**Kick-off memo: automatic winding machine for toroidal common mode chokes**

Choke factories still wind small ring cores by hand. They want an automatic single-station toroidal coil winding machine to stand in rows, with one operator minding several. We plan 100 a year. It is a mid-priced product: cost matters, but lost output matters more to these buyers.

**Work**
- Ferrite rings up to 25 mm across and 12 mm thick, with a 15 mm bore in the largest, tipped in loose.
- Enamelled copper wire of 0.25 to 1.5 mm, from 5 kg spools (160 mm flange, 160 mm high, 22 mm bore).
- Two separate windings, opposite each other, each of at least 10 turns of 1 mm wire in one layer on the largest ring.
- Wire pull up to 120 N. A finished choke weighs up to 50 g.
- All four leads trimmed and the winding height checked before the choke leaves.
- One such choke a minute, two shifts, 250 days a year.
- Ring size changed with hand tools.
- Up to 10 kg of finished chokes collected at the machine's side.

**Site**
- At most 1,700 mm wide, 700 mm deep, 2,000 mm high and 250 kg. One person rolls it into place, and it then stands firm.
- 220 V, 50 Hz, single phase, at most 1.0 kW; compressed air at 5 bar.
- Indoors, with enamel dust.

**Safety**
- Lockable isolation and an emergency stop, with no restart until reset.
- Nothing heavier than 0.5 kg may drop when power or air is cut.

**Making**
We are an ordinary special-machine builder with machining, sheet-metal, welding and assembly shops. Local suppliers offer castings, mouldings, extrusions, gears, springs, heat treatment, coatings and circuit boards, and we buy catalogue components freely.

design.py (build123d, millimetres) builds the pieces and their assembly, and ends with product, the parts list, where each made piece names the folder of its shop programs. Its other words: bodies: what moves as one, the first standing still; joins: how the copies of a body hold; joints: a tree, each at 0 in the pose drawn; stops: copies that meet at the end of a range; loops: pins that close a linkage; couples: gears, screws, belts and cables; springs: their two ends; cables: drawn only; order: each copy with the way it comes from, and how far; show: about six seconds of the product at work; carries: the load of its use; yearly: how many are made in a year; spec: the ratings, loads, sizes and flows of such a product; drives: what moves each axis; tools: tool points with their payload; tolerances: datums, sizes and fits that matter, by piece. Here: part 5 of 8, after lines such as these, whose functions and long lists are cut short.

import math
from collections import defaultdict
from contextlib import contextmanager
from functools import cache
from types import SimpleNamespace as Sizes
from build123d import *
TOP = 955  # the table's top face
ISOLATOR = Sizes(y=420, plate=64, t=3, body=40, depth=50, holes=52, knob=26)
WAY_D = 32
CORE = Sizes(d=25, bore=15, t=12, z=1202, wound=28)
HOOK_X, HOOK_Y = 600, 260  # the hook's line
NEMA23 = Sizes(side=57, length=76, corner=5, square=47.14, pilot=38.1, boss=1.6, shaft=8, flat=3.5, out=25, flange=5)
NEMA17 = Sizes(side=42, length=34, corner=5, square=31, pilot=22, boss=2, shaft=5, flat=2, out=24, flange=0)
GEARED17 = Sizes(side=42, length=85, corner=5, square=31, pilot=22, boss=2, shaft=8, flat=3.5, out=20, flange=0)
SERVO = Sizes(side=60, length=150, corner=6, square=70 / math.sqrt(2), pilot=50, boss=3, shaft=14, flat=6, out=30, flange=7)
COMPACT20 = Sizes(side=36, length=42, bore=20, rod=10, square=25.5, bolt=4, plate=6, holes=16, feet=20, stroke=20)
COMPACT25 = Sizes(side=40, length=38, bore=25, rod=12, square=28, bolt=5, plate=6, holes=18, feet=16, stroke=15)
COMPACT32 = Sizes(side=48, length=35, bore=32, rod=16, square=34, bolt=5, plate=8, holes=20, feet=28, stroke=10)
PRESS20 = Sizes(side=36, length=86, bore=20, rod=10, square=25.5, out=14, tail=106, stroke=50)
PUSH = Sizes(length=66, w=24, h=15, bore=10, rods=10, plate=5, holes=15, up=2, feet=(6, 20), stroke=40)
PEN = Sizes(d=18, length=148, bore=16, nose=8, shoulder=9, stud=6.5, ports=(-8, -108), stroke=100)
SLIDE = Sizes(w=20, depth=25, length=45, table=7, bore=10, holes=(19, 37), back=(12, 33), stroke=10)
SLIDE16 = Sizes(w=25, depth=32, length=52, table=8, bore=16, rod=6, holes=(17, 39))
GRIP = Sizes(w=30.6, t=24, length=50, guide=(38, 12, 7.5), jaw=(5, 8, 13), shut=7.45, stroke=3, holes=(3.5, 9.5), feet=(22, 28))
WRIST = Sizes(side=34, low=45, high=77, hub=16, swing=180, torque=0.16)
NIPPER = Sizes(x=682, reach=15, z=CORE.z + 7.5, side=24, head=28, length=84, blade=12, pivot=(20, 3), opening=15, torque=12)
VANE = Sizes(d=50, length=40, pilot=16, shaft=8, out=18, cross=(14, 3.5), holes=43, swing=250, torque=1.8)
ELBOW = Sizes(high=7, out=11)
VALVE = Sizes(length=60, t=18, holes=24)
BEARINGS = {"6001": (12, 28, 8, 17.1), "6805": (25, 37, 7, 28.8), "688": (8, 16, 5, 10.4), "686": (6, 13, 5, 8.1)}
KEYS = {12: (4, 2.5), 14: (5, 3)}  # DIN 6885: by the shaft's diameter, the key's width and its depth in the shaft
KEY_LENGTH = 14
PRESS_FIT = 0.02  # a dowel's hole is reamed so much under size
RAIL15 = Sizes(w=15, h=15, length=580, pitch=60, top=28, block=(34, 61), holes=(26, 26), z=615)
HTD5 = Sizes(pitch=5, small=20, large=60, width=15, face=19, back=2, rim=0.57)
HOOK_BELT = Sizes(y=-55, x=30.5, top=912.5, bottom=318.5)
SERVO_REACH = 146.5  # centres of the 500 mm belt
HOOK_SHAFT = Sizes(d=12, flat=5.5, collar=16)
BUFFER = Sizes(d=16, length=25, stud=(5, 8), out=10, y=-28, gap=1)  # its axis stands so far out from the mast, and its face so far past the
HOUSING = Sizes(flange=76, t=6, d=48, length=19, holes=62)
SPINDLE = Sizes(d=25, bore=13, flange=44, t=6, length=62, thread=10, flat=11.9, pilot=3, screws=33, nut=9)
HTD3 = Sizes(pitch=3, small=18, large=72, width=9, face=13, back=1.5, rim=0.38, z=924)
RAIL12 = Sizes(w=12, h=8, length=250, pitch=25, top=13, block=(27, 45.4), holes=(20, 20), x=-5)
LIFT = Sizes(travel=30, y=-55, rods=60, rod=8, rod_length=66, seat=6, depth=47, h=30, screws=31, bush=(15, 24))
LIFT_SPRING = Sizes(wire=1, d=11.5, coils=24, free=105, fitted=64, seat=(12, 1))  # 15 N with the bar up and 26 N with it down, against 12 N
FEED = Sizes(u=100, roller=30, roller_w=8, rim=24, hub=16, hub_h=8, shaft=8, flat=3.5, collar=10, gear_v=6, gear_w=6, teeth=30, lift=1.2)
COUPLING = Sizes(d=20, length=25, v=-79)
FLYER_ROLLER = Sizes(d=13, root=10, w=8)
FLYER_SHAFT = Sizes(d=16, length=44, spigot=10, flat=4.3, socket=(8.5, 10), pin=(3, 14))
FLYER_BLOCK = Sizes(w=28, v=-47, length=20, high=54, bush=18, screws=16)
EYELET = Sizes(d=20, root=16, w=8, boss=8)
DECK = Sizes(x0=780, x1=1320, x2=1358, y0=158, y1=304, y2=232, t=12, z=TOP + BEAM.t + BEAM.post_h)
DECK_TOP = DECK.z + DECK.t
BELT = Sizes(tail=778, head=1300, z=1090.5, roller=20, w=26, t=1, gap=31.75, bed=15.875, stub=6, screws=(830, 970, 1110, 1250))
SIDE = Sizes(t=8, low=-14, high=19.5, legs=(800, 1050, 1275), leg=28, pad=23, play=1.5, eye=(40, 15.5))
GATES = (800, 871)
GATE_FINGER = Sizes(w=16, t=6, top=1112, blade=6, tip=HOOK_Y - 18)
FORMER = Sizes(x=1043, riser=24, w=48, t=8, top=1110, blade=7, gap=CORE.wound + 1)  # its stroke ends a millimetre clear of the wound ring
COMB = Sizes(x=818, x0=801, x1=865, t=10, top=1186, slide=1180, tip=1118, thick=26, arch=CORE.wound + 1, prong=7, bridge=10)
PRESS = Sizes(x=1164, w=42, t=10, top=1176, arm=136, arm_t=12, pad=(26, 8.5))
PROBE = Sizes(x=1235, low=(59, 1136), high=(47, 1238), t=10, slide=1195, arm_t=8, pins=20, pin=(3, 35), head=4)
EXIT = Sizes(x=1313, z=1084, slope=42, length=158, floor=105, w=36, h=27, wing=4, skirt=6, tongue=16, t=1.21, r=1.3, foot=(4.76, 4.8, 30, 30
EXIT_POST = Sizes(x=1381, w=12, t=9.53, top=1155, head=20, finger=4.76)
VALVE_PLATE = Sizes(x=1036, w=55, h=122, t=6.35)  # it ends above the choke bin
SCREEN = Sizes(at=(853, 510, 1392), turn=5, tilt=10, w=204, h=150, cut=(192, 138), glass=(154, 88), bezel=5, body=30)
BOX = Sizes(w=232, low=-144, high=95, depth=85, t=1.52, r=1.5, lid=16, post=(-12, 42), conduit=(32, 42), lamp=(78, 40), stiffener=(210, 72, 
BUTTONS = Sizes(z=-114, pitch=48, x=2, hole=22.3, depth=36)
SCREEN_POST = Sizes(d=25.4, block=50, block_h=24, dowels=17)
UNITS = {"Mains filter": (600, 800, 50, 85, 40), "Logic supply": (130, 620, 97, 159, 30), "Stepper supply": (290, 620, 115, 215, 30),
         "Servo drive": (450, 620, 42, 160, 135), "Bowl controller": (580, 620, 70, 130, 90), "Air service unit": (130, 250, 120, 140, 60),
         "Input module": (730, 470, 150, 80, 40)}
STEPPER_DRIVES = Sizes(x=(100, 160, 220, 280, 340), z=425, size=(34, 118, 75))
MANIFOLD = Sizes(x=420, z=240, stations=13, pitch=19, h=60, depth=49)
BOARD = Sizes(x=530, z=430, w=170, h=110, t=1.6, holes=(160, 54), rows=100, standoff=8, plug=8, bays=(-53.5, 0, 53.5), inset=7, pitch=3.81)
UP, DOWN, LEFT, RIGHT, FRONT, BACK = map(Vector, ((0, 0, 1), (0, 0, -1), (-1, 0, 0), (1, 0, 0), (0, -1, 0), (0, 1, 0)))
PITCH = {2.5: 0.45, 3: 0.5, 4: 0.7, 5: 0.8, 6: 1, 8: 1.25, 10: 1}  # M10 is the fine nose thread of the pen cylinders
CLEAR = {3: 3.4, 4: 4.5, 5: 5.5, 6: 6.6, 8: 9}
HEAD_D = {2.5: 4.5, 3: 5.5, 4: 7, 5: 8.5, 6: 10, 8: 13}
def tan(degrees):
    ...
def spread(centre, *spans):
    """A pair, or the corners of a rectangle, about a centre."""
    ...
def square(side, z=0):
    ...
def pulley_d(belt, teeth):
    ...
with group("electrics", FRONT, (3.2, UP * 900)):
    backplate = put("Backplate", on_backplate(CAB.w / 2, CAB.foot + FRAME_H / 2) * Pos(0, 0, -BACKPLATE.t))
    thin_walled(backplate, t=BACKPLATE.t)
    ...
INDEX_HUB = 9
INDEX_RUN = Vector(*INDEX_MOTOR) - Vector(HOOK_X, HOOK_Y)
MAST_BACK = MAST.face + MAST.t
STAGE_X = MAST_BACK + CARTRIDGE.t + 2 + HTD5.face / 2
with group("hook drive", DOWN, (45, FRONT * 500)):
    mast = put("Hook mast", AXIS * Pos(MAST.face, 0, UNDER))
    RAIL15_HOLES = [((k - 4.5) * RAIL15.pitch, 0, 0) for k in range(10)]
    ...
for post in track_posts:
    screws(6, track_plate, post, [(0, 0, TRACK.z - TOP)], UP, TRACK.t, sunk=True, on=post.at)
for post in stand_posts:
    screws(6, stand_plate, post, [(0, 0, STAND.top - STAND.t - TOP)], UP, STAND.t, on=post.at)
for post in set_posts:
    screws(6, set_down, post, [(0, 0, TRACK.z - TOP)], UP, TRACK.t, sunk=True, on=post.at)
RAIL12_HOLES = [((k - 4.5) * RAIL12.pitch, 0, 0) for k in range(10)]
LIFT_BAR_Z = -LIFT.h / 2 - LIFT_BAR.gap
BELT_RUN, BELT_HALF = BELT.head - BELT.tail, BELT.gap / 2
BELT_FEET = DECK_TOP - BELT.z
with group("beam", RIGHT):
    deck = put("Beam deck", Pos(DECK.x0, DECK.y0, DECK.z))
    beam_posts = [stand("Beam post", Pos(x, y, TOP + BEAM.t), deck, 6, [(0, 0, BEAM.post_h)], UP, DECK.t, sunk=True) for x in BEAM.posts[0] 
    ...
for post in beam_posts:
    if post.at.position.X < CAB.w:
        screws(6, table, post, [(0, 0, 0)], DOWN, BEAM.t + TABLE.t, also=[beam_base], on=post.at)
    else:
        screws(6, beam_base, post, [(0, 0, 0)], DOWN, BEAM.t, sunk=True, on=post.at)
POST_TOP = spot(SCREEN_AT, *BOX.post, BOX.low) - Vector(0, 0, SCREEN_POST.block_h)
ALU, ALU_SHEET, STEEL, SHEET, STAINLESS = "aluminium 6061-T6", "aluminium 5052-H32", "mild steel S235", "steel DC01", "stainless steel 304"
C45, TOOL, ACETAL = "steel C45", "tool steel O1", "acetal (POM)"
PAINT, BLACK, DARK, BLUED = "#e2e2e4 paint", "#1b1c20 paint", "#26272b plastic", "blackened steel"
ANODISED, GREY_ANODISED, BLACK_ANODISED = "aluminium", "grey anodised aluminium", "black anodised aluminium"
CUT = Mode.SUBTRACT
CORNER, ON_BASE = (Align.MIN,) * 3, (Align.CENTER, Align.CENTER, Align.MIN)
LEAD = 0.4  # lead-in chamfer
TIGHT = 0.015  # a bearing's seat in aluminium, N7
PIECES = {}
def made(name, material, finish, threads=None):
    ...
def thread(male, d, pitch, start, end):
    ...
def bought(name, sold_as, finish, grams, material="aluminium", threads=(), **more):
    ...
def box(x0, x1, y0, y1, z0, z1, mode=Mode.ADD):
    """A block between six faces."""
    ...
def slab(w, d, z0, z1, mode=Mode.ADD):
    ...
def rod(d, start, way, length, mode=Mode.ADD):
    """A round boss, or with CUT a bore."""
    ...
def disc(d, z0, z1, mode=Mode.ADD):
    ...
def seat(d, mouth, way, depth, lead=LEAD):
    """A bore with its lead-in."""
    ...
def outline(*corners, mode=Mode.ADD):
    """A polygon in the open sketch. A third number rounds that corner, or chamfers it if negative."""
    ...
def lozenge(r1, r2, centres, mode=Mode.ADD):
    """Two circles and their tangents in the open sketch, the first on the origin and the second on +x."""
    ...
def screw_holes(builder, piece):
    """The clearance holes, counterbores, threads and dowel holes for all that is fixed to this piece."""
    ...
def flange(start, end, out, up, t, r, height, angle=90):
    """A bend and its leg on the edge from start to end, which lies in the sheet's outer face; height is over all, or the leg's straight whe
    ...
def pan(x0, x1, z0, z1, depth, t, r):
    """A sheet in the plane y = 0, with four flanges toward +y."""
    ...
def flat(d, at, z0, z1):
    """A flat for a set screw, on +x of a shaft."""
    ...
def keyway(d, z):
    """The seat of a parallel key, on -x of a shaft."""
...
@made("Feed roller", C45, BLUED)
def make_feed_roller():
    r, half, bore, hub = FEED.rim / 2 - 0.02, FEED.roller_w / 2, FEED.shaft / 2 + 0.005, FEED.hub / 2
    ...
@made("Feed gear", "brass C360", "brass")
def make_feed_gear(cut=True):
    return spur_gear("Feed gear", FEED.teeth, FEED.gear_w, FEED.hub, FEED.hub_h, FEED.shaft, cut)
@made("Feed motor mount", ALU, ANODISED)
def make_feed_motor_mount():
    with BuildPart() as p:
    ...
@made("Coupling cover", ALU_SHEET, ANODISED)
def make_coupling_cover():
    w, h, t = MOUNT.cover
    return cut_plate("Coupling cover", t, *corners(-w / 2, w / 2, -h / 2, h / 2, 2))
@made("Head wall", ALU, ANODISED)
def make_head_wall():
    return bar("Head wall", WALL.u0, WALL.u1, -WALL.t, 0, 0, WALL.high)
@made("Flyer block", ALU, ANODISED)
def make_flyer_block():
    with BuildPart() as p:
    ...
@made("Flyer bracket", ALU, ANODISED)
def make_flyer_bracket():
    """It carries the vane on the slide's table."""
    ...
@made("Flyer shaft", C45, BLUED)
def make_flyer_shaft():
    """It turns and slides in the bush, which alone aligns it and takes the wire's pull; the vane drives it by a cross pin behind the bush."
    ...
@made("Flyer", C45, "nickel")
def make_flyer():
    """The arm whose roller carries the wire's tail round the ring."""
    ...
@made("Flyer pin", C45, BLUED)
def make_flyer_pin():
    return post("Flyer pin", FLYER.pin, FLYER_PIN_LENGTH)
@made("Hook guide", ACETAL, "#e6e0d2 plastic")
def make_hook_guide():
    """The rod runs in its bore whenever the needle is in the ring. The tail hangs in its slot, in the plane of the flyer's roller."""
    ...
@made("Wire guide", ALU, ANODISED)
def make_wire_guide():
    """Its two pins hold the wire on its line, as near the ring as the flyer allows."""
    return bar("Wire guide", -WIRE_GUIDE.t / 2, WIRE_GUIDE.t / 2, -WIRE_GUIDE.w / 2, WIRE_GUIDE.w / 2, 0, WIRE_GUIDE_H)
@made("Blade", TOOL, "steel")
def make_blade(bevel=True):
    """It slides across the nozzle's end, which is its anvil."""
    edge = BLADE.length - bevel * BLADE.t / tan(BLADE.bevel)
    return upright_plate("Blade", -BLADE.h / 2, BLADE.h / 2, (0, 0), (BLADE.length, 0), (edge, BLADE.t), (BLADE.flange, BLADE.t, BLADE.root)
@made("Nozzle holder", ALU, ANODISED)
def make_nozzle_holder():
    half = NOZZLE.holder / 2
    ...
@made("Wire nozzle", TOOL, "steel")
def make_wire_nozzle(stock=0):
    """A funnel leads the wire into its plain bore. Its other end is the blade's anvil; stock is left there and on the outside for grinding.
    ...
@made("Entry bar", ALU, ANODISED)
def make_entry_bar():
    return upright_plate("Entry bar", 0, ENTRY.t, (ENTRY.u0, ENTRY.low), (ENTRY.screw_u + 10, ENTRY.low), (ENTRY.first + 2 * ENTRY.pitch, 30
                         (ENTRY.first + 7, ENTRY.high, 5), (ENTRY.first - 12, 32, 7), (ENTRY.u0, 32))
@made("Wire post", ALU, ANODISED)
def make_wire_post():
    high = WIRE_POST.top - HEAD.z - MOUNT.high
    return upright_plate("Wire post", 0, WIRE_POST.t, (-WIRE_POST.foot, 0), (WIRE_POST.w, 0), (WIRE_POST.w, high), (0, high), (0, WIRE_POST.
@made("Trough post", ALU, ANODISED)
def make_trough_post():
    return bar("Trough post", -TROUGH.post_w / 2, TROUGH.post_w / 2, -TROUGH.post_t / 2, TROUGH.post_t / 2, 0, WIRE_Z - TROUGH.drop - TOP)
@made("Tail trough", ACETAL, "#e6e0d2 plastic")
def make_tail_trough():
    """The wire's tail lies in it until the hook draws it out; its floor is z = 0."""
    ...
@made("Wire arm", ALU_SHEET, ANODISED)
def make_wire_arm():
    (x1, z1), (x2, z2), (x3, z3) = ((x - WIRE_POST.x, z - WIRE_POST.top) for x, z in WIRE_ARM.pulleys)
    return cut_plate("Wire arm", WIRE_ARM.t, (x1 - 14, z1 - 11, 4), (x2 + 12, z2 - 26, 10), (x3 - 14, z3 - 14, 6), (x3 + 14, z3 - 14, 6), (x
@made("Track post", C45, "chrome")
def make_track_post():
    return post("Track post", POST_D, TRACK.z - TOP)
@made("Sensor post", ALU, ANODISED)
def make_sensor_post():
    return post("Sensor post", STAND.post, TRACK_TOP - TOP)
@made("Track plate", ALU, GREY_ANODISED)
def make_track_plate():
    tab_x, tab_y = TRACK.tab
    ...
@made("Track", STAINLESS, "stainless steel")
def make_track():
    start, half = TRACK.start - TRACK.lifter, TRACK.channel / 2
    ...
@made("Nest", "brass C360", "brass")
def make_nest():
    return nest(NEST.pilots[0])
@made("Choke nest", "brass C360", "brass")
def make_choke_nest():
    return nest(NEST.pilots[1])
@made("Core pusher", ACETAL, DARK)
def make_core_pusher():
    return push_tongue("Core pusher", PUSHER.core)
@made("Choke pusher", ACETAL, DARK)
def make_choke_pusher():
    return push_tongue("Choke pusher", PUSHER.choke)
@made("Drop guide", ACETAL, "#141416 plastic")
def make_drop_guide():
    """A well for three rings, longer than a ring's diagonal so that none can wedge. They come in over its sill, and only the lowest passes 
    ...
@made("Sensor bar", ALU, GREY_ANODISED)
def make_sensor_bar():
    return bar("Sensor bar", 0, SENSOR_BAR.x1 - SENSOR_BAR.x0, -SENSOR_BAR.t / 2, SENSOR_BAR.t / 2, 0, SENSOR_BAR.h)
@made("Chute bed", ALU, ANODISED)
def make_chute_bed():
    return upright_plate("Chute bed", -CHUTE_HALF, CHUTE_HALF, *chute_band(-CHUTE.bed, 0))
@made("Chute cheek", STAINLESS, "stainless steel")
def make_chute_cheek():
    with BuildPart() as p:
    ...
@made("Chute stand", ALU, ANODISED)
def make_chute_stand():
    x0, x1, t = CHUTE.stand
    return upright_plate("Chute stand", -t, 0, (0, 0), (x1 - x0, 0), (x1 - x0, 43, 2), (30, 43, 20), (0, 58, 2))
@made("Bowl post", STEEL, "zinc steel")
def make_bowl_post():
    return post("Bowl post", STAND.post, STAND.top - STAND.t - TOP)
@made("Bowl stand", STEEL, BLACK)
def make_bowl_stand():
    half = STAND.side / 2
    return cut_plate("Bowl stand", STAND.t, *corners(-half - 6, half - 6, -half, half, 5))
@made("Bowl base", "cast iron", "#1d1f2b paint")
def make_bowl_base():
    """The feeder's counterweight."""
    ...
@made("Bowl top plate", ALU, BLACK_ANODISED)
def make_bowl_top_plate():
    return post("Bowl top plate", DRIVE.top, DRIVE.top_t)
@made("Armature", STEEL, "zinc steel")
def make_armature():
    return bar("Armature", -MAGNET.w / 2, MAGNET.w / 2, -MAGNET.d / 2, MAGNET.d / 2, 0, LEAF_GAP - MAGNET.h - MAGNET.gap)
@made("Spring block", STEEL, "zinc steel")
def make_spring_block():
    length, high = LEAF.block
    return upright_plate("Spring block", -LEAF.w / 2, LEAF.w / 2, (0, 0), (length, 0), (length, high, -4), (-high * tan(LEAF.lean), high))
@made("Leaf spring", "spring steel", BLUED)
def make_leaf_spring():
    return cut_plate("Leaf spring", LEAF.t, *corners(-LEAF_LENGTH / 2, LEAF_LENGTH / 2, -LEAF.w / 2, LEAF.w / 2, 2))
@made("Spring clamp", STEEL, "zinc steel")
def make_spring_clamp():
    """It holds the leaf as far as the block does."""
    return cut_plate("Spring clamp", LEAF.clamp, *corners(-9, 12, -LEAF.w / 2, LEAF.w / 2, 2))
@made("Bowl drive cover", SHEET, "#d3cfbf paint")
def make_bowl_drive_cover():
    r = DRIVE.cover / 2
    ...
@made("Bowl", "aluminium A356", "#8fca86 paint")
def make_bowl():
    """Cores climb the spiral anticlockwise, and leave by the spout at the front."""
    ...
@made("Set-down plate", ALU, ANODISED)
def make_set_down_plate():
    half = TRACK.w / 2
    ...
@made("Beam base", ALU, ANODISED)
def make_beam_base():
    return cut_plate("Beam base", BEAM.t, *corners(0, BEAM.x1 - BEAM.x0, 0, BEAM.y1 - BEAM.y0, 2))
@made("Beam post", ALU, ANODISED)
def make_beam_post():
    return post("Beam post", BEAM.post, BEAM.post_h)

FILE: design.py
@made("Beam deck", ALU, ANODISED)
def make_beam_deck():
    shape = ((DECK.x0, DECK.y0, 2), (DECK.x1, DECK.y0, 2), (DECK.x1, DECK.y2, 10), (DECK.x2, DECK.y2, 2), (DECK.x2, DECK.y1, 0), (DECK.x0, DECK.y1, 2))
    return cut_plate("Beam deck", DECK.t, *((x - DECK.x0, y - DECK.y0, r) for x, y, r in shape))


def belt_side(piece, way):
    """A side of the conveyor, on three legs; its inner face is y = 0. The rear one carries the motor, and the front one is notched for the fingers."""
    start, end = -BELT.roller / 2 - BELT.t, BELT_RUN + SIDE.pad
    under = []
    for x in SIDE.legs:
        a, b = x - BELT.tail - SIDE.leg / 2, x - BELT.tail + SIDE.leg / 2
        under += [(a, SIDE.low, 5), (a, BELT_FEET), (b, BELT_FEET), (b, SIDE.low, 5)]
    under[-1] = (under[-1][0], -SIDE.pad, 5)
    head = [(end, -SIDE.pad, 4), (end, SIDE.pad, 4), (BELT_RUN - SIDE.pad, SIDE.pad, 4), (BELT_RUN - SIDE.pad - 8, SIDE.high, 10)]
    notches = []
    for x, finger in ((FORMER.x, FORMER), *((x, GATE_FINGER) for x in GATES[::-1])) if way == FRONT else ():
        a, b, sill = x - BELT.tail + finger.w / 2 + SIDE.play, x - BELT.tail - finger.w / 2 - SIDE.play, finger.top - finger.blade - SIDE.play - BELT.z
        notches += [(a, SIDE.high, 1), (a, sill, 3.5), (b, sill, 3.5), (b, SIDE.high, 1)]
    with BuildPart() as p:
        with BuildSketch(Plane.XZ):
            outline((start, SIDE.low, 2), *under, *head, *notches, (start, SIDE.high, 2))
        extrude(amount=SIDE.t, dir=way)
        for x in (0, BELT_RUN):
            if way == BACK and x:
                seat(NEMA17.pilot + 0.05, (x, SIDE.t, 0), FRONT, SIDE.t)
            else:
                seat(BEARINGS["686"][1] - TIGHT, (x, 0, 0), way, BEARINGS["686"][2], 0.3)
                rod(BEARINGS["686"][1] - 3, (x, 0, 0), way, SIDE.t, CUT)
        screw_holes(p, piece)
    return p.part


@made("Front belt side", ALU, ANODISED)
def make_front_belt_side():
    return belt_side("Front belt side", FRONT)


@made("Rear belt side", ALU, ANODISED)
def make_rear_belt_side():
    return belt_side("Rear belt side", BACK)


BED_ENDS = (BELT.roller / 2 + 4, BELT_RUN - BELT.roller / 2 - 4)


@made("Belt bed", ALU, ANODISED)
def make_belt_bed():
    return bar("Belt bed", *BED_ENDS, -BELT_HALF, BELT_HALF, -BELT.bed / 2, BELT.bed / 2)


def roller_end(side):
    """The corners of a roller's end with its stub, from the rim inward."""
    face, stub = side * BELT_HALF, side * (BELT_HALF + BEARINGS["686"][2])
    return [(BELT.roller / 2, face - side, -LEAD), (3.9, face - side), (3.9, face), (BELT.stub / 2, face), (BELT.stub / 2, stub, -0.3), (0, stub)]


@made("Tail roller", STAINLESS, "stainless steel")
def make_tail_roller():
    with BuildPart() as p:
        with BuildSketch(Plane.XZ):
            outline(*roller_end(-1)[::-1], *roller_end(1))
        revolve(axis=Axis.Z)
    return p.part


@made("Head roller", STAINLESS, "stainless steel")
def make_head_roller():
    with BuildPart() as p:
        with BuildSketch(Plane.XZ):
            outline((0, 1 - BELT_HALF), (BELT.roller / 2, 1 - BELT_HALF, -LEAD), *roller_end(1))
        revolve(axis=Axis.Z)
        disc(NEMA17.shaft + 0.1, -BELT_HALF, 2, CUT)
        screw_holes(p, "Head roller")
    return p.part


def reaching_finger(piece, sizes, finger, centre, tip):
    """An angle on a cylinder's plate, whose blade reaches through the conveyor's side."""
    top, reach, t = centre - finger.top, tip - DECK.y0 - sizes.length - 1 - sizes.plate, finger.t
    return side_plate(piece, finger.w, (sizes.holes / 2 + 6, 0), (sizes.holes / 2 + 6, t), (top + finger.blade, t, 6.5), (top + finger.blade, reach), (top, reach, -2), (top, 0, -3))


@made("Gate finger", ALU, ANODISED)
def make_gate_finger():
    """It reaches past the belt's middle, at half the ring's height, so that the ring meets its flank squarely."""
    return reaching_finger("Gate finger", COMPACT20, GATE_FINGER, DECK_TOP + COMPACT20.side / 2, GATE_FINGER.tip)


@made("Lead former", ALU, ANODISED)
def make_lead_former():
    """It closes the leads' tips to one spacing against the rear side."""
    return reaching_finger("Lead former", COMPACT32, FORMER, DECK_TOP + FORMER.riser + COMPACT32.side / 2, HOOK_Y + BELT_HALF - FORMER.gap - COMPACT32.stroke)


@made("Former riser", ALU, GREY_ANODISED)
def make_former_riser():
    return bar("Former riser", -COMPACT32.side / 2, COMPACT32.side / 2, 0, COMPACT32.length, 0, FORMER.riser)


@made("Comb stand", ALU, ANODISED)
def make_comb_stand():
    w, high = COMB.x1 - COMB.x0, COMB.top - DECK.z
    return upright_plate("Comb stand", 0, COMB.t, (0, 0), (w, 0), (w, high, 2), (0, high, 2))


@made("Lead comb", ACETAL, "#e6e0d2 plastic")
def make_lead_comb():
    """Its two prongs come down fore and aft of the ring that stands at gate 2, and lay the leads low."""
    half, tip, ring_x = SLIDE.w / 2, COMB.slide - COMB.tip, COMB.x - (GATES[1] - GATE_FINGER.w / 2 - CORE.d / 2)
    inner, outer, arch = COMB.arch / 2, COMB.arch / 2 + COMB.prong, tip - COMB.bridge
    return upright_plate("Lead comb", -COMB.thick, 0, (-half, 12), (half, 12), (half, SLIDE.length, 2), (ring_x + outer, SLIDE.length, 4.2), (ring_x + outer, tip, -1), (ring_x + inner, tip, -1),
                         (ring_x + inner, arch, 4.2), (ring_x - inner, arch, 4.2), (ring_x - inner, tip, -1), (ring_x - outer, tip, -1), (ring_x - outer, SLIDE.length, 4), (-half, 30, 7))


@made("Press stand", ALU, ANODISED)
def make_press_stand():
    return bar("Press stand", -PRESS.w / 2, PRESS.w / 2, -PRESS.t, 0, 0, PRESS.top - DECK.z)


@made("Press arm", ALU, ANODISED)
def make_press_arm():
    near = DECK.y0 - PRESS.t - 2 - HOOK_Y
    with BuildPart() as p:
        box(-PRESS.w / 2, PRESS.w / 2, near, near + PRESS.arm, 0, PRESS.arm_t)
        disc(PRESS20.rod + 2, 0, PRESS.arm_t, CUT)
        screw_holes(p, "Press arm")
    return p.part


@made("Press pad", ACETAL, "#b9b6a8 plastic")
def make_press_pad():
    """It covers the ring, and flattens the turns to the height that the cylinder's stop nut sets."""
    return post("Press pad", *PRESS.pad)


@made("Probe stand", ALU, ANODISED)
def make_probe_stand():
    (wide, shoulder), (narrow, top) = ((w / 2, z - DECK.z) for w, z in (PROBE.low, PROBE.high))
    return upright_plate("Probe stand", -PROBE.t, 0, (-wide, 0), (wide, 0), (wide, shoulder), (narrow, shoulder + 8, 7), (narrow, top, 2), (-narrow, top, 2), (-narrow, shoulder + 8, 7), (-wide, shoulder))


@made("Probe arm", ACETAL, "#e6e0d2 plastic")
def make_probe_arm():
    end = -PROBE_REACH - PROBE.pins / 2 - 6
    with BuildPart() as p:
        with BuildSketch(Plane.YZ):
            outline((0, 12), (0, SLIDE.length + 8), (end, SLIDE.length + 8, -1), (end, SLIDE.length - 1, -1), (-PROBE.arm_t, SLIDE.length - 1, 3.5), (-PROBE.arm_t, 12))
        extrude(amount=SLIDE.w / 2, both=True)
        for y in (-PROBE.pins / 2, PROBE.pins / 2):
            rod(PROBE.pin[0] - PRESS_FIT, (0, y - PROBE_REACH, SLIDE.length - 1), UP, 9, CUT)
        screw_holes(p, "Probe arm")
    return p.part


@made("Discharge chute", STAINLESS, "stainless steel")
def make_discharge_chute():
    """Its sides run on past the floor, where the choke falls through to the shelf."""
    half = EXIT.w / 2 - EXIT.t - EXIT.r
    with BuildPart() as p:
        box(0, EXIT.floor, -half, half, 0, EXIT.t)
        for side, out in ((-1, FRONT), (1, BACK)):
            flange((EXIT.tongue, side * half, 0), (EXIT.floor, side * half, 0), out, UP, EXIT.t, EXIT.r, EXIT.h)
            box(EXIT.floor, EXIT.length, side * (EXIT.w / 2 - EXIT.t), side * EXIT.w / 2, EXIT.wing, EXIT.h)
    return p.part


@made("Chute stop", STAINLESS, "stainless steel")
def make_chute_stop():
    """The end wall, which takes the choke's speed"""
    return cut_plate("Chute stop", EXIT.t, *corners(-EXIT.skirt, EXIT.h, -EXIT.w / 2, EXIT.w / 2, 2))


@made("Chute foot", STAINLESS, "stainless steel")
def make_chute_foot():
    t, r, length, leg = EXIT.foot
    with BuildPart() as p:
        box(-length, 0, -12, 12, 0, t)
        flange((0, -12, 0), (0, 12, 0), RIGHT, UP, t, r, leg, 180 - EXIT.slope)
        screw_holes(p, "Chute foot")
    return p.part


@made("Sensor arm", ALU_SHEET, GREY_ANODISED)
def make_sensor_arm():
    x, half, top = DECK.x2 - EXIT_POST.x, EXIT_POST.w / 2, EXIT_POST.top - DECK.z - DECK.t / 2
    return cut_plate("Sensor arm", EXIT_POST.t, (x - half, -8, 3), (32, -8, 2), (32, 8, 2), (x + half, 8, 3), (x + half, top, 2), (x + half - EXIT_POST.head, top, 2),
                     (x + half - EXIT_POST.head, top - 12, 2), (x - half, top - 12, 3))


@made("Sensor finger", ALU_SHEET, GREY_ANODISED)
def make_sensor_finger():
    return cut_plate("Sensor finger", EXIT_POST.finger, *corners(-EXIT_POST.head / 2, EXIT_POST.head / 2, HOOK_Y - DECK.y1 - 8, EXIT_POST.t, 2))


@made("Valve plate", ALU_SHEET, GREY_ANODISED)
def make_valve_plate():
    return cut_plate("Valve plate", VALVE_PLATE.t, *corners(-VALVE_PLATE.w / 2, VALVE_PLATE.w / 2, 8 - VALVE_PLATE.h, 8, 2))


# ================================================================ Made pieces: screen box and board


@made("Screen post", STEEL, "chrome")
def make_screen_post():
    with BuildPart() as p:
        disc(SCREEN_POST.d, 0, POST_TOP.Z - TOP)
        screw_holes(p, "Screen post")
    return p.part


@made("Screen block", ALU, BLACK_ANODISED)
def make_screen_block():
    half, high = SCREEN_POST.block / 2, SCREEN_POST.block_h
    return side_plate("Screen block", SCREEN_POST.block, (-half, 0), (half, 0), (half, high - half * tan(SCREEN.tilt)), (-half, high + half * tan(SCREEN.tilt)))


@made("Screen box", SHEET, "#dcdad8 paint")
def make_screen_box():
    with BuildPart() as p:
        pan(-BOX.w / 2, BOX.w / 2, BOX.low, BOX.high, BOX.depth, BOX.t, BOX.r)
        with BuildSketch(Plane.XZ):
            Rectangle(*SCREEN.cut)
            with Locations((BUTTONS.x, BUTTONS.z)):
                with GridLocations(BUTTONS.pitch, 0, 5, 1):
                    Circle(BUTTONS.hole / 2)
        extrude(amount=-BOX.t, mode=CUT)
        rod(WAY_D - 4, (*BOX.conduit, BOX.low), UP, BOX.t, CUT)
        rod(12, (*BOX.lamp, BOX.high), DOWN, BOX.t, CUT)
        screw_holes(p, "Screen box")
    return p.part


@made("Box stiffener", STEEL, "zinc steel")
def make_box_stiffener():
    """It spreads the post's hold over the box's floor"""
    w, d, t = BOX.stiffener
    with BuildPart() as p:
        with BuildSketch():
            RectangleRounded(w, d, 4)
            with Locations((BOX.conduit[0], BOX.conduit[1] - BOX.post[1])):
                Circle(WAY_D / 2 + 1, mode=CUT)
        extrude(amount=t)
        screw_holes(p, "Box stiffener")
    return p.part


@made("Screen lid", SHEET, "#dcdad8 paint")
def make_screen_lid():
    half, high, k = BOX.w / 2 - BOX.t, (BOX.high - BOX.low) / 2 - BOX.t - 0.3, BOX.t + BOX.r
    with BuildPart() as p:
        slab(2 * (half - k), 2 * high, 0, BOX.t)
        for out in (LEFT, RIGHT):
            flange(out * (half - k) + (0, -high, 0), out * (half - k) + (0, high, 0), out, UP, BOX.t, BOX.r, BOX.lid)
        screw_holes(p, "Screen lid")
    return p.part


@made("Screen clamp", SHEET, "zinc steel")
def make_screen_clamp():
    """It draws the screen against the box's face from behind."""
    half, k = SCREEN.cut[0] / 2 + 8, BOX.t + BOX.r
    with BuildPart() as p:
        slab(2 * (half - k), 24, 0, BOX.t)
        for out in (LEFT, RIGHT):
            flange(out * (half - k) + (0, -12, BOX.t), out * (half - k) + (0, 12, BOX.t), out, DOWN, BOX.t, BOX.r, SCREEN.body)
        screw_holes(p, "Screen clamp")
    return p.part


@made("Motion board", "FR4", "#1c6b34 plastic")
def make_motion_board():
    with BuildPart() as p:
        slab(BOARD.w, BOARD.h, 0, BOARD.t)
        for point in BOARD_HOLES:
            rod(3.2, point, UP, BOARD.t, CUT)
    return p.part


# ================================================================ Bought pieces: motors, bearings, rails and belts


def stator(piece, m):
    """A square motor whose face is z = 0, with the shaft toward +z."""
    half = m.side / 2
    with BuildPart() as p:
        with BuildSketch():
            outline(*corners(-half, half, -half, half, -m.corner if not m.flange else 4))
        extrude(amount=-m.length)
        if m.flange:  # the corners are fluted for the screws
            for point in square(m.square + 4, -m.flange):
                with Locations(point):
                    Box(14, 14, m.length, align=(Align.CENTER, Align.CENTER, Align.MAX), mode=CUT)
        for z in (-10, 9 - m.length) + ((-34, -38) if m is GEARED17 else ()):  # seams of the end bells
            with BuildSketch(Plane.XY.offset(z)):
                Rectangle(m.side + 2, m.side + 2)
                Rectangle(m.side - 1, m.side - 1, mode=CUT)
            extrude(amount=0.8, mode=CUT)
        for point in square(m.side - 24 if m.flange else m.square, -m.length):  # the tie screws' heads, sunk in the rear bell
            rod(6.4, point, UP, 2.5, CUT)
            rod(5.4, point + Vector(0, 0, 0.3), UP, 2.2)
            rod(2.5, point, UP, 1.8, CUT)
        disc(m.pilot, 0, m.boss)
        disc(m.shaft + 0.1, -m.length / 2, m.boss, CUT)
        screw_holes(p, piece)
    return p.part


def rotor(m):
    with BuildPart() as p:
        disc(m.shaft, -m.length / 2 + 0.5, m.out)
        chamfer(p.edges().sort_by(Axis.Z)[-1], LEAD)
        flat(m.shaft, m.flat, m.boss + 1.5, m.out)
        if m is SERVO:
            keyway(m.shaft, STAGE_X - MAST_BACK)
    return p.part


STEPPER57, STEPPER42 = "NEMA 23 stepper motor 57 x 76, 1.8 N m, 2.8 A", "NEMA 17 stepper motor 42 x 34, 0.35 N m, 1.5 A"
GEAR_MOTOR, SERVO_MOTOR = "NEMA 17 stepper motor 0.45 N m, 1.7 A, with 5:1 planetary gearbox", "AC servo motor 60 mm, 400 W, 1.27 N m, 3000 rpm, with keyed shaft, 17-bit encoder and 24 V brake"


@bought("Stator 57", STEPPER57, BLACK, 1030, "steel")
def make_stator_57():
    return stator("Stator 57", NEMA23)


@bought("Rotor 57", STEPPER57, "steel", 22, "steel")
def make_rotor_57():
    return rotor(NEMA23)


@bought("Stator 42", STEPPER42, BLACK, 224, "steel")
def make_stator_42():
    return stator("Stator 42", NEMA17)


@bought("Rotor 42", STEPPER42, "steel", 6, "steel")
def make_rotor_42():
    return rotor(NEMA17)


@bought("Feed gear motor", GEAR_MOTOR, BLACK, 590, "steel")
def make_feed_gear_motor():
    return stator("Feed gear motor", GEARED17)


@bought("Feed motor shaft", GEAR_MOTOR, "steel", 22, "steel")
def make_feed_motor_shaft():
    return rotor(GEARED17)


@bought("Feed motor cap", GEAR_MOTOR, "#d9dadc plastic", 5)
def make_feed_motor_cap():
    with BuildPart() as p:
        with BuildSketch(Plane.XY.offset(-GEARED17.length)):
            RegularPolygon(13, 6)
        extrude(amount=-1)
    return p.part


@bought("Servo stator", SERVO_MOTOR, BLACK, 1630, "steel")
def make_servo_stator():
    return stator("Servo stator", SERVO)


@bought("Servo rotor", SERVO_MOTOR, "steel", 120, "steel")
def make_servo_rotor():
    return rotor(SERVO)


@cache
def make_ring(size, inner):
    bore, outside, width, land = BEARINGS[size]
    with BuildPart() as p:
        disc(land if inner else outside, 0, width)
        disc(bore if inner else land + 0.1, 0, width, CUT)
    return p.part


for size in BEARINGS:
    PIECES[f"Outer ring {size}"] = PIECES[f"Inner ring {size}"] = {"bought": f"BEARING {size}"}


def guide_rail(r, holes, d):
    with BuildPart() as p:
        slab(r.length, r.w, 0, r.h)
        for y in (-r.w / 2, r.w / 2):  # ball tracks
            rod(2, (-r.length / 2, y, r.h * 0.7), RIGHT, r.length, CUT)
        for point in holes:
            rod(CLEAR[d], point, UP, r.h, CUT)
            rod(HEAD_D[d] + 0.6, Vector(point) + (0, 0, r.h - d - 0.4), UP, r.h, CUT)
    return p.part


def guide_block(piece, r):
    """Its top is z = 0."""
    with BuildPart() as p:
        slab(r.block[1], r.block[0], -r.top + (3 if r is RAIL12 else 4.3), 0)
        slab(r.block[1], r.w + 0.1, -r.top, r.h - r.top + 0.2, CUT)
        screw_holes(p, piece)
    return p.part


GUIDE15, GUIDE12 = "linear guide HGH15CA with wipers on a 580 mm rail", "miniature linear guide MGN12H with wipers on a 250 mm rail"


@bought("Hook rail", GUIDE15, "steel", 840, "steel")
def make_hook_rail():
    return guide_rail(RAIL15, RAIL15_HOLES, 4)


@bought("Hook rail block", GUIDE15, "steel", 180, "steel")
def make_hook_rail_block():
    return guide_block("Hook rail block", RAIL15)

@bought("Transfer rail", GUIDE12, "#86857f paint", 160, "steel")
def make_transfer_rail():
    return guide_rail(RAIL12, RAIL12_HOLES, 3)


@bought("Transfer rail block", GUIDE12, "steel", 54, "steel")
def make_transfer_rail_block():
    return guide_block("Transfer rail block", RAIL12)


@bought("Ball bushing", "linear ball bushing LM8UU", "steel", 13, "steel")
def make_ball_bushing():
    return sleeve(LIFT.bush[0], LIFT.rod + 0.04, 0, LIFT.bush[1])


@bought("Lift rod", "hardened and ground linear shaft 8 h6 x 66, one end tapped M4", "chrome", 25, "steel")
def make_lift_rod():
    return post("Lift rod", LIFT.rod, LIFT.rod_length)


@bought("Spring rod", "hardened and ground linear shaft 8 h6 x 100, both ends tapped M4", "chrome", 38, "steel")
def make_spring_rod():
    return post("Spring rod", LIFT.rod, LIFT.seat - LIFT_BAR_Z + LIFT.bush[1] / 2 + LIFT_SPRING.fitted)


@bought("Spring seat", "large washer DIN 9021 for M4, 12 x 1", "zinc steel", 0.8, "steel")
def make_spring_seat():
    return sleeve(LIFT_SPRING.seat[0], 4.3, 0, LIFT_SPRING.seat[1])


def toothed_pulley(piece, belt, count, bore, bosses=()):
    """A flanged pulley, drawn to its tip circle; bosses are (diameter, from, to)."""
    d, half = pulley_d(belt, count) - 2 * belt.rim, belt.face / 2
    with BuildPart() as p:
        disc(d, -half, half)
        for z in (-half, half - 1.5):
            disc(d + 5, z, z + 1.5)
        for boss in bosses:
            disc(*boss)
        disc(bore, -30, 30, CUT)
        if belt is HTD5:
            width, depth = KEYS[bore]
            box(0, depth - width - bore / 2 - 0.3, -width / 2 - 0.01, width / 2 + 0.01, -30, 30, CUT)
        screw_holes(p, piece)
    return p.part


@bought("Hook pulley", "timing pulley HTD 5M, 20 teeth, 12 mm bore with keyway", ANODISED, 35)
def make_hook_pulley():
    return toothed_pulley("Hook pulley", HTD5, HTD5.small, HOOK_SHAFT.d)


@bought("Servo pulley", "timing pulley HTD 5M, 20 teeth, 14 mm bore with keyway", ANODISED, 33)
def make_servo_pulley():
    return toothed_pulley("Servo pulley", HTD5, HTD5.small, SERVO.shaft)


@bought("Reduction pulley", "timing pulley HTD 5M, 60 teeth, 12 mm bore with keyway", ANODISED, 340)
def make_reduction_pulley():
    return toothed_pulley("Reduction pulley", HTD5, HTD5.large, HOOK_SHAFT.d, [(HOOK_SHAFT.collar, -HTD5.face / 2 - 2, 0)])


@bought("Index pulley", "timing pulley HTD 3M, 72 teeth, 25 mm bore", ANODISED, 130)
def make_index_pulley():
    return toothed_pulley("Index pulley", HTD3, HTD3.large, SPINDLE.d, [(28.4, 0, TOP - HOUSING.length - HTD3.z), (34, -HTD3.face / 2 - INDEX_HUB, 0)])


@bought("Index motor pulley", "timing pulley HTD 3M, 18 teeth, 8 mm bore", ANODISED, 8)
def make_index_motor_pulley():
    return toothed_pulley("Index motor pulley", HTD3, HTD3.small, NEMA23.shaft)


def endless_belt(r1, r2, centres, t, width):
    """A belt round two wheels, the first on the origin and the second on +x."""
    with BuildPart() as p:
        with BuildSketch():
            lozenge(r1 + t, r2 + t, centres)
            lozenge(r1, r2, centres, CUT)
        extrude(amount=width / 2, both=True)
    return p.part


def timing_belt(belt, first, second, centres):
    return endless_belt(pulley_d(belt, first) / 2 - belt.rim, pulley_d(belt, second) / 2 - belt.rim, centres, belt.back, belt.width)


@bought("Hook belt", "open timing belt HTD 5M, 15 wide, 257 teeth", "black rubber", 75, "rubber")
def make_hook_belt():
    return timing_belt(HTD5, HTD5.small, HTD5.small, HOOK_BELT.top - HOOK_BELT.bottom)


@bought("Servo belt", "timing belt HTD 500-5M-15", "black rubber", 30, "rubber")
def make_servo_belt():
    return timing_belt(HTD5, HTD5.large, HTD5.small, SERVO_REACH)


@bought("Index belt", "timing belt HTD 894-3M-9", "black rubber", 22, "rubber")
def make_index_belt():
    return timing_belt(HTD3, HTD3.large, HTD3.small, INDEX_RUN.length)


@bought("Conveyor belt", "elastic endless flat PU conveyor belt 26 x 1, 2% short", "#30352f plastic", 35, "rubber")
def make_conveyor_belt():
    return endless_belt(BELT.roller / 2, BELT.roller / 2, BELT_RUN, BELT.t, BELT.w)


@bought("Shaft collar", "set collar 12 mm", "zinc steel", 40, "steel")
def make_shaft_collar():
    with BuildPart() as p:
        disc(22, -HTD5.face / 2, 6)
        disc(HOOK_SHAFT.collar, -HTD5.face / 2 - 2, 0)
        disc(HOOK_SHAFT.d, -20, 20, CUT)
        screw_holes(p, "Shaft collar")
    return p.part


@bought("Locknut", "locknut KMK5, M25 x 1.5, with locking insert", BLUED, 36, "steel", [thread(False, 25, 1.5, (0, 0, 0), (0, 0, SPINDLE.nut))])
def make_locknut():
    with BuildPart() as p:
        disc(38, 0, SPINDLE.nut)
        with PolarLocations(19, 4):
            Box(4, 5, 20, mode=CUT)
        disc(SPINDLE.d, 0, SPINDLE.nut, CUT)
        screw_holes(p, "Locknut")
    return p.part


def parallel_key(width):
    with BuildPart() as p:
        with BuildSketch():
            SlotOverall(KEY_LENGTH, width)
        extrude(amount=width)
    return p.part


@bought("Key 4", "parallel key DIN 6885 A, 4 x 4 x 14", "steel", 1.6, "steel")
def make_key_4():
    return parallel_key(4)


@bought("Key 5", "parallel key DIN 6885 A, 5 x 5 x 14", "steel", 2.5, "steel")
def make_key_5():
    return parallel_key(5)


@bought("Coupling", "jaw coupling 20 x 25, 8 mm bores, 5 N m, with clamp screws", ANODISED, 15)
def make_coupling():
    return sleeve(COUPLING.d, FEED.shaft, 0, COUPLING.length)


def sleeve(d, bore, z0, z1):
    with BuildPart() as p:
        disc(d, z0, z1)
        disc(bore, z0, z1, CUT)
    return p.part


@bought("Flyer bush", "PTFE-lined plain bush 16 x 18 x 20", "bronze", 8, "steel")
def make_flyer_bush():
    return sleeve(FLYER_BLOCK.bush, FLYER_SHAFT.d, 0, FLYER_BLOCK.length)


@bought("Feed tyre", "polyurethane roller tyre 30 x 24 x 8, 90 Shore A", "#c8a43c plastic", 2.5, "rubber")
def make_feed_tyre():
    """The two just touch; any wire between them is pressed into them."""
    return sleeve(FEED.roller - 0.04, FEED.rim, -FEED.roller_w / 2, FEED.roller_w / 2)


@bought("Hook buffer", "polyurethane buffer 16 x 25, 90 Shore A, on a steel base with an M5 stud", "black rubber", 10, "rubber",
        [thread(True, BUFFER.stud[0], PITCH[BUFFER.stud[0]], (0, 0, 0), (0, 0, -BUFFER.stud[1]))])
def make_hook_buffer():
    with BuildPart() as p:
        disc(BUFFER.d, 0, BUFFER.length)
        disc(BUFFER.stud[0], -BUFFER.stud[1], 0)
    return p.part


def wire_pulley(piece):
    r, low, high = EYELET.d / 2, EYELET.boss, EYELET.boss + EYELET.w
    with BuildPart() as p:
        with BuildSketch(Plane.XZ):
            outline((0, 0), (4, 0), (4, low), (r, low), (r, low + 1.5), (EYELET.root / 2, (low + high) / 2), (r, high - 1.5), (r, high), (0, high))
        revolve(axis=Axis.Z)
        screw_holes(p, piece)
    return p.part


@bought("Guide pulley", "ceramic wire guide pulley 20 mm, on its own ball bearing and spacer", "#e9a9a0 plastic", 8, "ceramic")
def make_guide_pulley():
    return wire_pulley("Guide pulley")


@bought("Straightening roller", "ceramic wire guide pulley 20 mm, on its own ball bearing and an eccentric spacer", "#e9a9a0 plastic", 8, "ceramic")
def make_straightening_roller():
    return wire_pulley("Straightening roller")


@bought("Flyer roller", "hard-chromed steel V-groove wire roller 13 x 8, on its own ball bearing", "chrome", 5, "steel")
def make_flyer_roller():
    r, w = FLYER_ROLLER.d / 2, FLYER_ROLLER.w
    with BuildPart() as p:
        with BuildSketch(Plane.XZ):
            outline((0, 0), (r, 0), (r, 0.5), (FLYER_ROLLER.root / 2, w / 2, 1), (r, w - 0.5), (r, w), (0, w))
        revolve(axis=Axis.Z)
        screw_holes(p, "Flyer roller")
    return p.part


# ================================================================ Bought pieces: air units

WHITE = "#e4e4e0 paint"


def guide_pins(c):
    return spread((0, 0, 1), (c.side - 13, 0, 0))


def square_cylinder(piece, c):
    """A compact cylinder's barrel; its front is z = 0."""
    half = c.side / 2
    with BuildPart() as p:
        with BuildSketch():
            outline(*corners(-half, half, -half, half, -3))
            with Locations((-half, 0), (half, 0)):  # grooves for the position switches
                Rectangle(5, 4, mode=CUT)
        extrude(amount=-c.length)
        disc(c.bore + 2, -c.length, -c.length + 1.5, CUT)
        disc(c.bore - 3, -c.length + 0.5, -c.length + 1.5)  # the end cap, inside its retaining ring
        disc(c.rod + 0.1, -c.length + (0 if c is PRESS20 else 6), 0, CUT)
        screw_holes(p, piece)
        if c is not PRESS20:
            for point in square(c.square, -c.length):
                rod(c.bolt, point, UP, 5, CUT)
            for point in guide_pins(c):
                rod(4.06, point, DOWN, c.length - 5, CUT)
    return p.part


def guided_plate(piece, c):
    half = c.side / 2 - 1
    with BuildPart() as p:
        with BuildSketch(Plane.XY.offset(1)):
            outline(*corners(-half, half, -half, half, -3))
        extrude(amount=c.plate)
        disc(c.rod, -c.length + 7, 1)
        for point in guide_pins(c):
            rod(4, point, DOWN, c.length - 6)
        screw_holes(p, piece)
    return p.part


COMPACT, FORMING = "guided compact air cylinder, bore 20, stroke 20", "guided compact air cylinder, bore 32, stroke 10"
PRESSING, PUSHING = "adjustable-stroke compact air cylinder, bore 20, stroke 50", "guided free-mount air cylinder, bore 10, stroke 40"
PEN_CYLINDER, AIR_SLIDE = "pen air cylinder, bore 16, stroke 100", "slide table air cylinder, bore 10, stroke 10"
GRIPPER, ROTARY = "parallel gripper air cylinder, bore 16, stroke 6", "vane rotary air actuator, size 30, with stops set to 250 degrees and a cross-drilled shaft"
CLAMPING, ROTARY_GRIPPER = "guided compact air cylinder, bore 25, stroke 15", "rotary air gripper: vane actuator of 180 degrees with a parallel gripper cylinder, bore 16, stroke 6"
AIR_NIPPER = "air nipper actuator, size 10, with end-cutting blades for copper wire to 1.6 mm"
PINCH_SLIDE = "slide table air cylinder, bore 16, stroke 10, with stroke adjuster"


@bought("Clamp cylinder", CLAMPING, WHITE, 125)
def make_clamp_cylinder():
    return square_cylinder("Clamp cylinder", COMPACT25)


@bought("Clamp cylinder plate", CLAMPING, ANODISED, 55)
def make_clamp_cylinder_plate():
    return guided_plate("Clamp cylinder plate", COMPACT25)


@bought("Compact cylinder", COMPACT, WHITE, 110)
def make_compact_cylinder():
    return square_cylinder("Compact cylinder", COMPACT20)


@bought("Compact cylinder plate", COMPACT, ANODISED, 46)
def make_compact_cylinder_plate():
    return guided_plate("Compact cylinder plate", COMPACT20)


@bought("Former cylinder", FORMING, WHITE, 170)
def make_former_cylinder():
    return square_cylinder("Former cylinder", COMPACT32)


@bought("Former cylinder plate", FORMING, ANODISED, 95)
def make_former_cylinder_plate():
    return guided_plate("Former cylinder plate", COMPACT32)


@bought("Cutter cylinder", FORMING, WHITE, 170)
def make_cutter_cylinder():
    return square_cylinder("Cutter cylinder", COMPACT32)


@bought("Cutter cylinder plate", FORMING, ANODISED, 95)
def make_cutter_cylinder_plate():
    return guided_plate("Cutter cylinder plate", COMPACT32)


@bought("Press cylinder", PRESSING, "#cfcdc8 paint", 210)
def make_press_cylinder():
    return square_cylinder("Press cylinder", PRESS20)


@bought("Press cylinder rod", PRESSING, "chrome", 80, "steel")
def make_press_cylinder_rod():
    stop = -PRESS20.length - PRESS20.stroke
    with BuildPart() as p:
        disc(PRESS20.rod, -PRESS20.length + 4, PRESS20.out)
        disc(5, -PRESS20.length - PRESS20.tail, 0)
        disc(10, stop - 31, stop)  # the stop nut
        screw_holes(p, "Press cylinder rod")
    return p.part


@bought("Push cylinder", PUSHING, "#ececf0 paint", 55)
def make_push_cylinder():
    with BuildPart() as p:
        slab(PUSH.w, PUSH.h, -PUSH.length, 0)
        for x in (-PUSH.rods / 2, PUSH.rods / 2):
            rod(4.1, (x, 0, 0), DOWN, PUSH.stroke + 10, CUT)
        screw_holes(p, "Push cylinder")
    return p.part


@bought("Push cylinder plate", PUSHING, "steel", 15, "steel")
def make_push_cylinder_plate():
    with BuildPart() as p:
        slab(PUSH.w - 2, PUSH.h - 2, 1, 1 + PUSH.plate)
        screw_holes(p, "Push cylinder plate")
        for x in (-PUSH.rods / 2, PUSH.rods / 2):
            rod(4, (x, 0, 1), DOWN, PUSH.stroke + 10)
    return p.part


@bought("Pen cylinder", PEN_CYLINDER, "stainless steel", 70, threads=[thread(True, 10, 1, (0, 0, 0), (0, 0, PEN.nose))])
def make_pen_cylinder():
    with BuildPart() as p:
        disc(PEN.d - 1, -PEN.length, 0)
        for z in (-16, -116):
            slab(PEN.d, PEN.d, z, z + 16)
        disc(10, 0, PEN.nose)
        screw_holes(p, "Pen cylinder")
        disc(6.1, -PEN.length + 10, PEN.nose, CUT)
    return p.part


@bought("Pen cylinder rod", PEN_CYLINDER, "chrome", 30, "steel", [thread(True, 5, 0.8, (0, 0, PEN.shoulder), (0, 0, PEN.shoulder + PEN.stud))])
def make_pen_cylinder_rod():
    with BuildPart() as p:
        disc(6, -PEN.length + 11, PEN.shoulder)
        disc(5, PEN.shoulder, PEN.shoulder + PEN.stud)
    return p.part


def slide_body(piece, s):
    with BuildPart() as p:
        box(-s.w / 2, s.w / 2, 0, s.depth, 0, s.length)
        box(-3.55, 3.55, 0, 3.05, 0, s.length, CUT)
        screw_holes(p, piece)
    return p.part


def slide_table(piece, s):
    with BuildPart() as p:
        box(-s.w / 2, s.w / 2, -s.table, -0.1, 0.2, s.length)
        box(-3.5, 3.5, -0.1, 3, 0.2, s.length)
        screw_holes(p, piece)
    return p.part


@bought("Air slide", AIR_SLIDE, WHITE, 70)
def make_air_slide():
    return slide_body("Air slide", SLIDE)


@bought("Air slide table", AIR_SLIDE, "steel", 45, "steel")
def make_air_slide_table():
    return slide_table("Air slide table", SLIDE)


@bought("Pinch slide", PINCH_SLIDE, WHITE, 130)
def make_pinch_slide():
    return slide_body("Pinch slide", SLIDE16)


@bought("Pinch slide table", PINCH_SLIDE, "steel", 85, "steel")
def make_pinch_slide_table():
    return slide_table("Pinch slide table", SLIDE16)


def switch_grooves(end):
    """Two grooves down each broad face of a gripper."""
    for x, y, _ in spread((0, 0, 0), (10, 0, 0), (0, GRIP.t, 0)):
        box(x - 1.5, x + 1.5, y - 2, y + 2, end, -GRIP.guide[2] - 4, CUT)


def jaw_guide():
    w, t, h = GRIP.guide
    slab(w, t, -h, 0)
    slab(w, GRIP.jaw[1] + 0.1, -4.05, 0, CUT)


@bought("Gripper body", GRIPPER, "#dddbd0 paint", 100)
def make_gripper_body():
    with BuildPart() as p:
        slab(GRIP.w, GRIP.t, -GRIP.length, -GRIP.guide[2])
        switch_grooves(-GRIP.length)
        jaw_guide()
        screw_holes(p, "Gripper body")
    return p.part


def gripper_jaw(piece):
    t, w, h = GRIP.jaw
    with BuildPart() as p:
        box(0, t, -w / 2, w / 2, 0, h)
        box(-5, t, -w / 2, w / 2, -4, 0)
        screw_holes(p, piece)
    return p.part


@bought("Gripper jaw", GRIPPER, "steel", 8, "steel")
def make_gripper_jaw():
    return gripper_jaw("Gripper jaw")


@bought("Wrist body", ROTARY_GRIPPER, "#dddbd0 paint", 190)
def make_wrist_body():
    with BuildPart() as p:
        with BuildSketch(Plane.XY.offset(-WRIST.low)):
            outline(*corners(-WRIST.side / 2, WRIST.side / 2, -WRIST.side / 2, WRIST.side / 2, -4))
        extrude(amount=WRIST.low - WRIST.high)
        slab(GRIP.w, GRIP.t, -WRIST.low, -GRIP.guide[2] - 0.1)
        switch_grooves(-WRIST.low)
        disc(WRIST.hub + 0.06, -24, 0, CUT)
        screw_holes(p, "Wrist body")
    return p.part


@bought("Wrist head", ROTARY_GRIPPER, "steel", 45, "steel")
def make_wrist_head():
    with BuildPart() as p:
        disc(WRIST.hub, -23.9, -GRIP.guide[2])
        jaw_guide()
    return p.part


@bought("Wrist jaw", ROTARY_GRIPPER, "steel", 8, "steel")
def make_wrist_jaw():
    return gripper_jaw("Wrist jaw")


@bought("Nipper body", AIR_NIPPER, ANODISED, 130)
def make_nipper_body():
    """Its barrel, the fixed lower blade whose edge is the origin, and the cheeks of the upper blade."""
    half, blade, (y, z) = NIPPER.side / 2, NIPPER.blade / 2, NIPPER.pivot
    with BuildPart() as p:
        box(-half, half, NIPPER.head, NIPPER.length, -half, half)
        with BuildSketch(Plane.YZ):
            outline((0, 0), (0, -9, 2), (NIPPER.head, -9), (NIPPER.head, -3.5), (3, -3.5))
        extrude(amount=blade, both=True)
        for side in (-1, 1):
            box(side * (blade + 0.05), side * (blade + 3), y - 5, NIPPER.head, -9, z + 5)
        rod(3, (-blade - 1, y, z), RIGHT, NIPPER.blade + 2)
        screw_holes(p, "Nipper body")
    return p.part


@bought("Nipper blade", AIR_NIPPER, "steel", 14, "steel")
def make_nipper_blade():
    y, z = NIPPER.pivot
    with BuildPart() as p:
        with BuildSketch():
            outline((-y, 0.02 - z), (3 - y, 0.5), (-6, 0.5), (-3, -5, 2), (4, -5, 3), (4, 5, 4), (-y, 5, 2))
            Circle(1.52, mode=CUT)
        extrude(amount=NIPPER.blade / 2, both=True)
    return p.part


@bought("Rotary actuator", ROTARY, ANODISED, 180)
def make_rotary_actuator():
    with BuildPart() as p:
        disc(VANE.d, -VANE.length, 0)
        disc(VANE.pilot, 0, 1.5)
        disc(VANE.shaft + 0.1, -15, 1.5, CUT)
        screw_holes(p, "Rotary actuator")
    return p.part


@bought("Rotary actuator shaft", ROTARY, "steel", 12, "steel")
def make_rotary_actuator_shaft():
    with BuildPart() as p:
        disc(VANE.shaft, -14.5, VANE.out)
        rod(VANE.cross[1], (-VANE.shaft / 2, 0, VANE.cross[0]), RIGHT, VANE.shaft, CUT)
    return p.part


@bought("Air elbow", "push-in elbow with throttle, M5 to 4 mm tube", "#34325c plastic", 5, "brass", [thread(True, 5, 0.8, (0, 0, 0), (0, 0, -3.5))])
def make_air_elbow():
    with BuildPart() as p:
        disc(5, -3.5, 0)
        disc(8, 0, 11.5)
        rod(8, (0, 0, ELBOW.high), RIGHT, ELBOW.out)
        rod(4.2, (4.5, 0, ELBOW.high), RIGHT, ELBOW.out, CUT)
    return p.part


@bought("Solenoid valve", "5/2 solenoid valve, 24 V 2.5 W", "#2a2a30 plastic", 110)
def make_solenoid_valve():
    with BuildPart() as p:
        box(-VALVE.length / 2, 8, -VALVE.t / 2, VALVE.t / 2, 0, VALVE.t)
        box(8, VALVE.length / 2, -11, 11, 0, 26)
        screw_holes(p, "Solenoid valve")
    return p.part


@bought("Gripper valve", "block of three miniature 5/2 solenoid valves, 24 V 1 W each, with sockets for three switches", WHITE, 80)
def make_gripper_valve():
    with BuildPart() as p:
        slab(26, 32, 0, 18)
        slab(20, 10, 18, 24)
        screw_holes(p, "Gripper valve")
    return p.part


@bought("Clamp regulator", "miniature air regulator with gauge, which sets the clamp's force", "#c9c7bf paint", 90)
def make_clamp_regulator():
    with BuildPart() as p:
        slab(36, 30, 0, 34)
        rod(26, (0, -15, 17), FRONT, 5)
        rod(22, (0, -19, 17), FRONT, 1, CUT)
        screw_holes(p, "Clamp regulator")
    return p.part


@bought("Flow divider", "air distributor block with needle valve", WHITE, 170)
def make_flow_divider():
    with BuildPart() as p:
        box(-21, 21, -68, 6, 0, 24)
        with BuildSketch(Plane.XY.offset(24)):
            with Locations((0, -40)):
                RegularPolygon(11, 6)
        extrude(amount=7)
        rod(10, (0, -40, 24), UP, 16)
        screw_holes(p, "Flow divider")
    return p.part


@bought("Valve manifold", "manifold of 13 solenoid valves 5/2, 24 V 2.5 W each", "#b9bcc0 paint", 2480)
def make_valve_manifold():
    with BuildPart() as p:
        slab(MANIFOLD_W + 24, 20, 0, 3)
        slab(MANIFOLD_W, MANIFOLD.h, 0, 22)
        with Locations((0, 12, 22)):
            with GridLocations(MANIFOLD.pitch, 0, MANIFOLD.stations, 1):
                Box(MANIFOLD.pitch - 1, 84, MANIFOLD.depth - 22, align=ON_BASE)
        screw_holes(p, "Valve manifold")
    return p.part


# ================================================================ Bought pieces: electrics and sensors


def eared_case(piece, w, h, depth):
    """A case on two mounting ears, with a terminal strip along the foot of its face and cooling slots."""
    with BuildPart() as p:
        slab(min(w, 30), h + 24, 0, 3)
        slab(w, h, 0, depth - 10)
        box(-w / 2 + 3, w / 2 - 3, -h / 2, -h / 2 + 14, depth - 10, depth)
        with Locations((0, h / 6, depth - 10)):
            with GridLocations(0, h / 12, 1, 6):
                Box(w - 12, 2.5, 2, mode=CUT)
        screw_holes(p, piece)
    return p.part


@bought("Mains filter", "mains filter 250 V 10 A", "zinc steel", 220)
def make_mains_filter():
    return eared_case("Mains filter", *UNITS["Mains filter"][2:])


@bought("Logic supply", "switching supply 230 V to 24 V 6.5 A, 150 W, with terminal cover", ANODISED, 480)
def make_logic_supply():
    return eared_case("Logic supply", *UNITS["Logic supply"][2:])


@bought("Stepper supply", "switching supply 230 V to 48 V 7.3 A, 350 W, with terminal cover", ANODISED, 760)
def make_stepper_supply():
    return eared_case("Stepper supply", *UNITS["Stepper supply"][2:])


@bought("Servo drive", "AC servo drive 230 V 400 W, 2.8 A, 9 A peak, with brake output and safe torque off", DARK, 900, "plastic")
def make_servo_drive():
    return eared_case("Servo drive", *UNITS["Servo drive"][2:])


@bought("Bowl controller", "variable-frequency feeder controller 230 V 1.5 A, 40 to 400 Hz", WHITE, 550)
def make_bowl_controller():
    return eared_case("Bowl controller", *UNITS["Bowl controller"][2:])


@bought("Stepper drive", "stepper drive 20 to 50 V, 4.2 A peak", BLACK, 280)
def make_stepper_drive():
    return eared_case("Stepper drive", *STEPPER_DRIVES.size)


@bought("Input module", "digital input module 24 V, 48 inputs, RS-485", DARK, 260, "plastic")
def make_input_module():
    return eared_case("Input module", *UNITS["Input module"][2:])


@bought("Main switch", "panel-mounted two-pole main switch 230 V 20 A, with covered terminals and a handle that takes a padlock", "#e5c428 plastic", 140, "plastic")
def make_main_switch():
    with BuildPart() as p:
        with BuildSketch():
            RectangleRounded(ISOLATOR.plate, ISOLATOR.plate, 4)
        extrude(amount=ISOLATOR.t)
        with BuildSketch():
            RectangleRounded(ISOLATOR.body, ISOLATOR.body, 3)
        extrude(amount=-ISOLATOR.depth)
        disc(ISOLATOR.body + 6, ISOLATOR.t, ISOLATOR.knob / 2)
        slab(9, ISOLATOR.body + 4, ISOLATOR.t, ISOLATOR.knob)
        screw_holes(p, "Main switch")
    return p.part
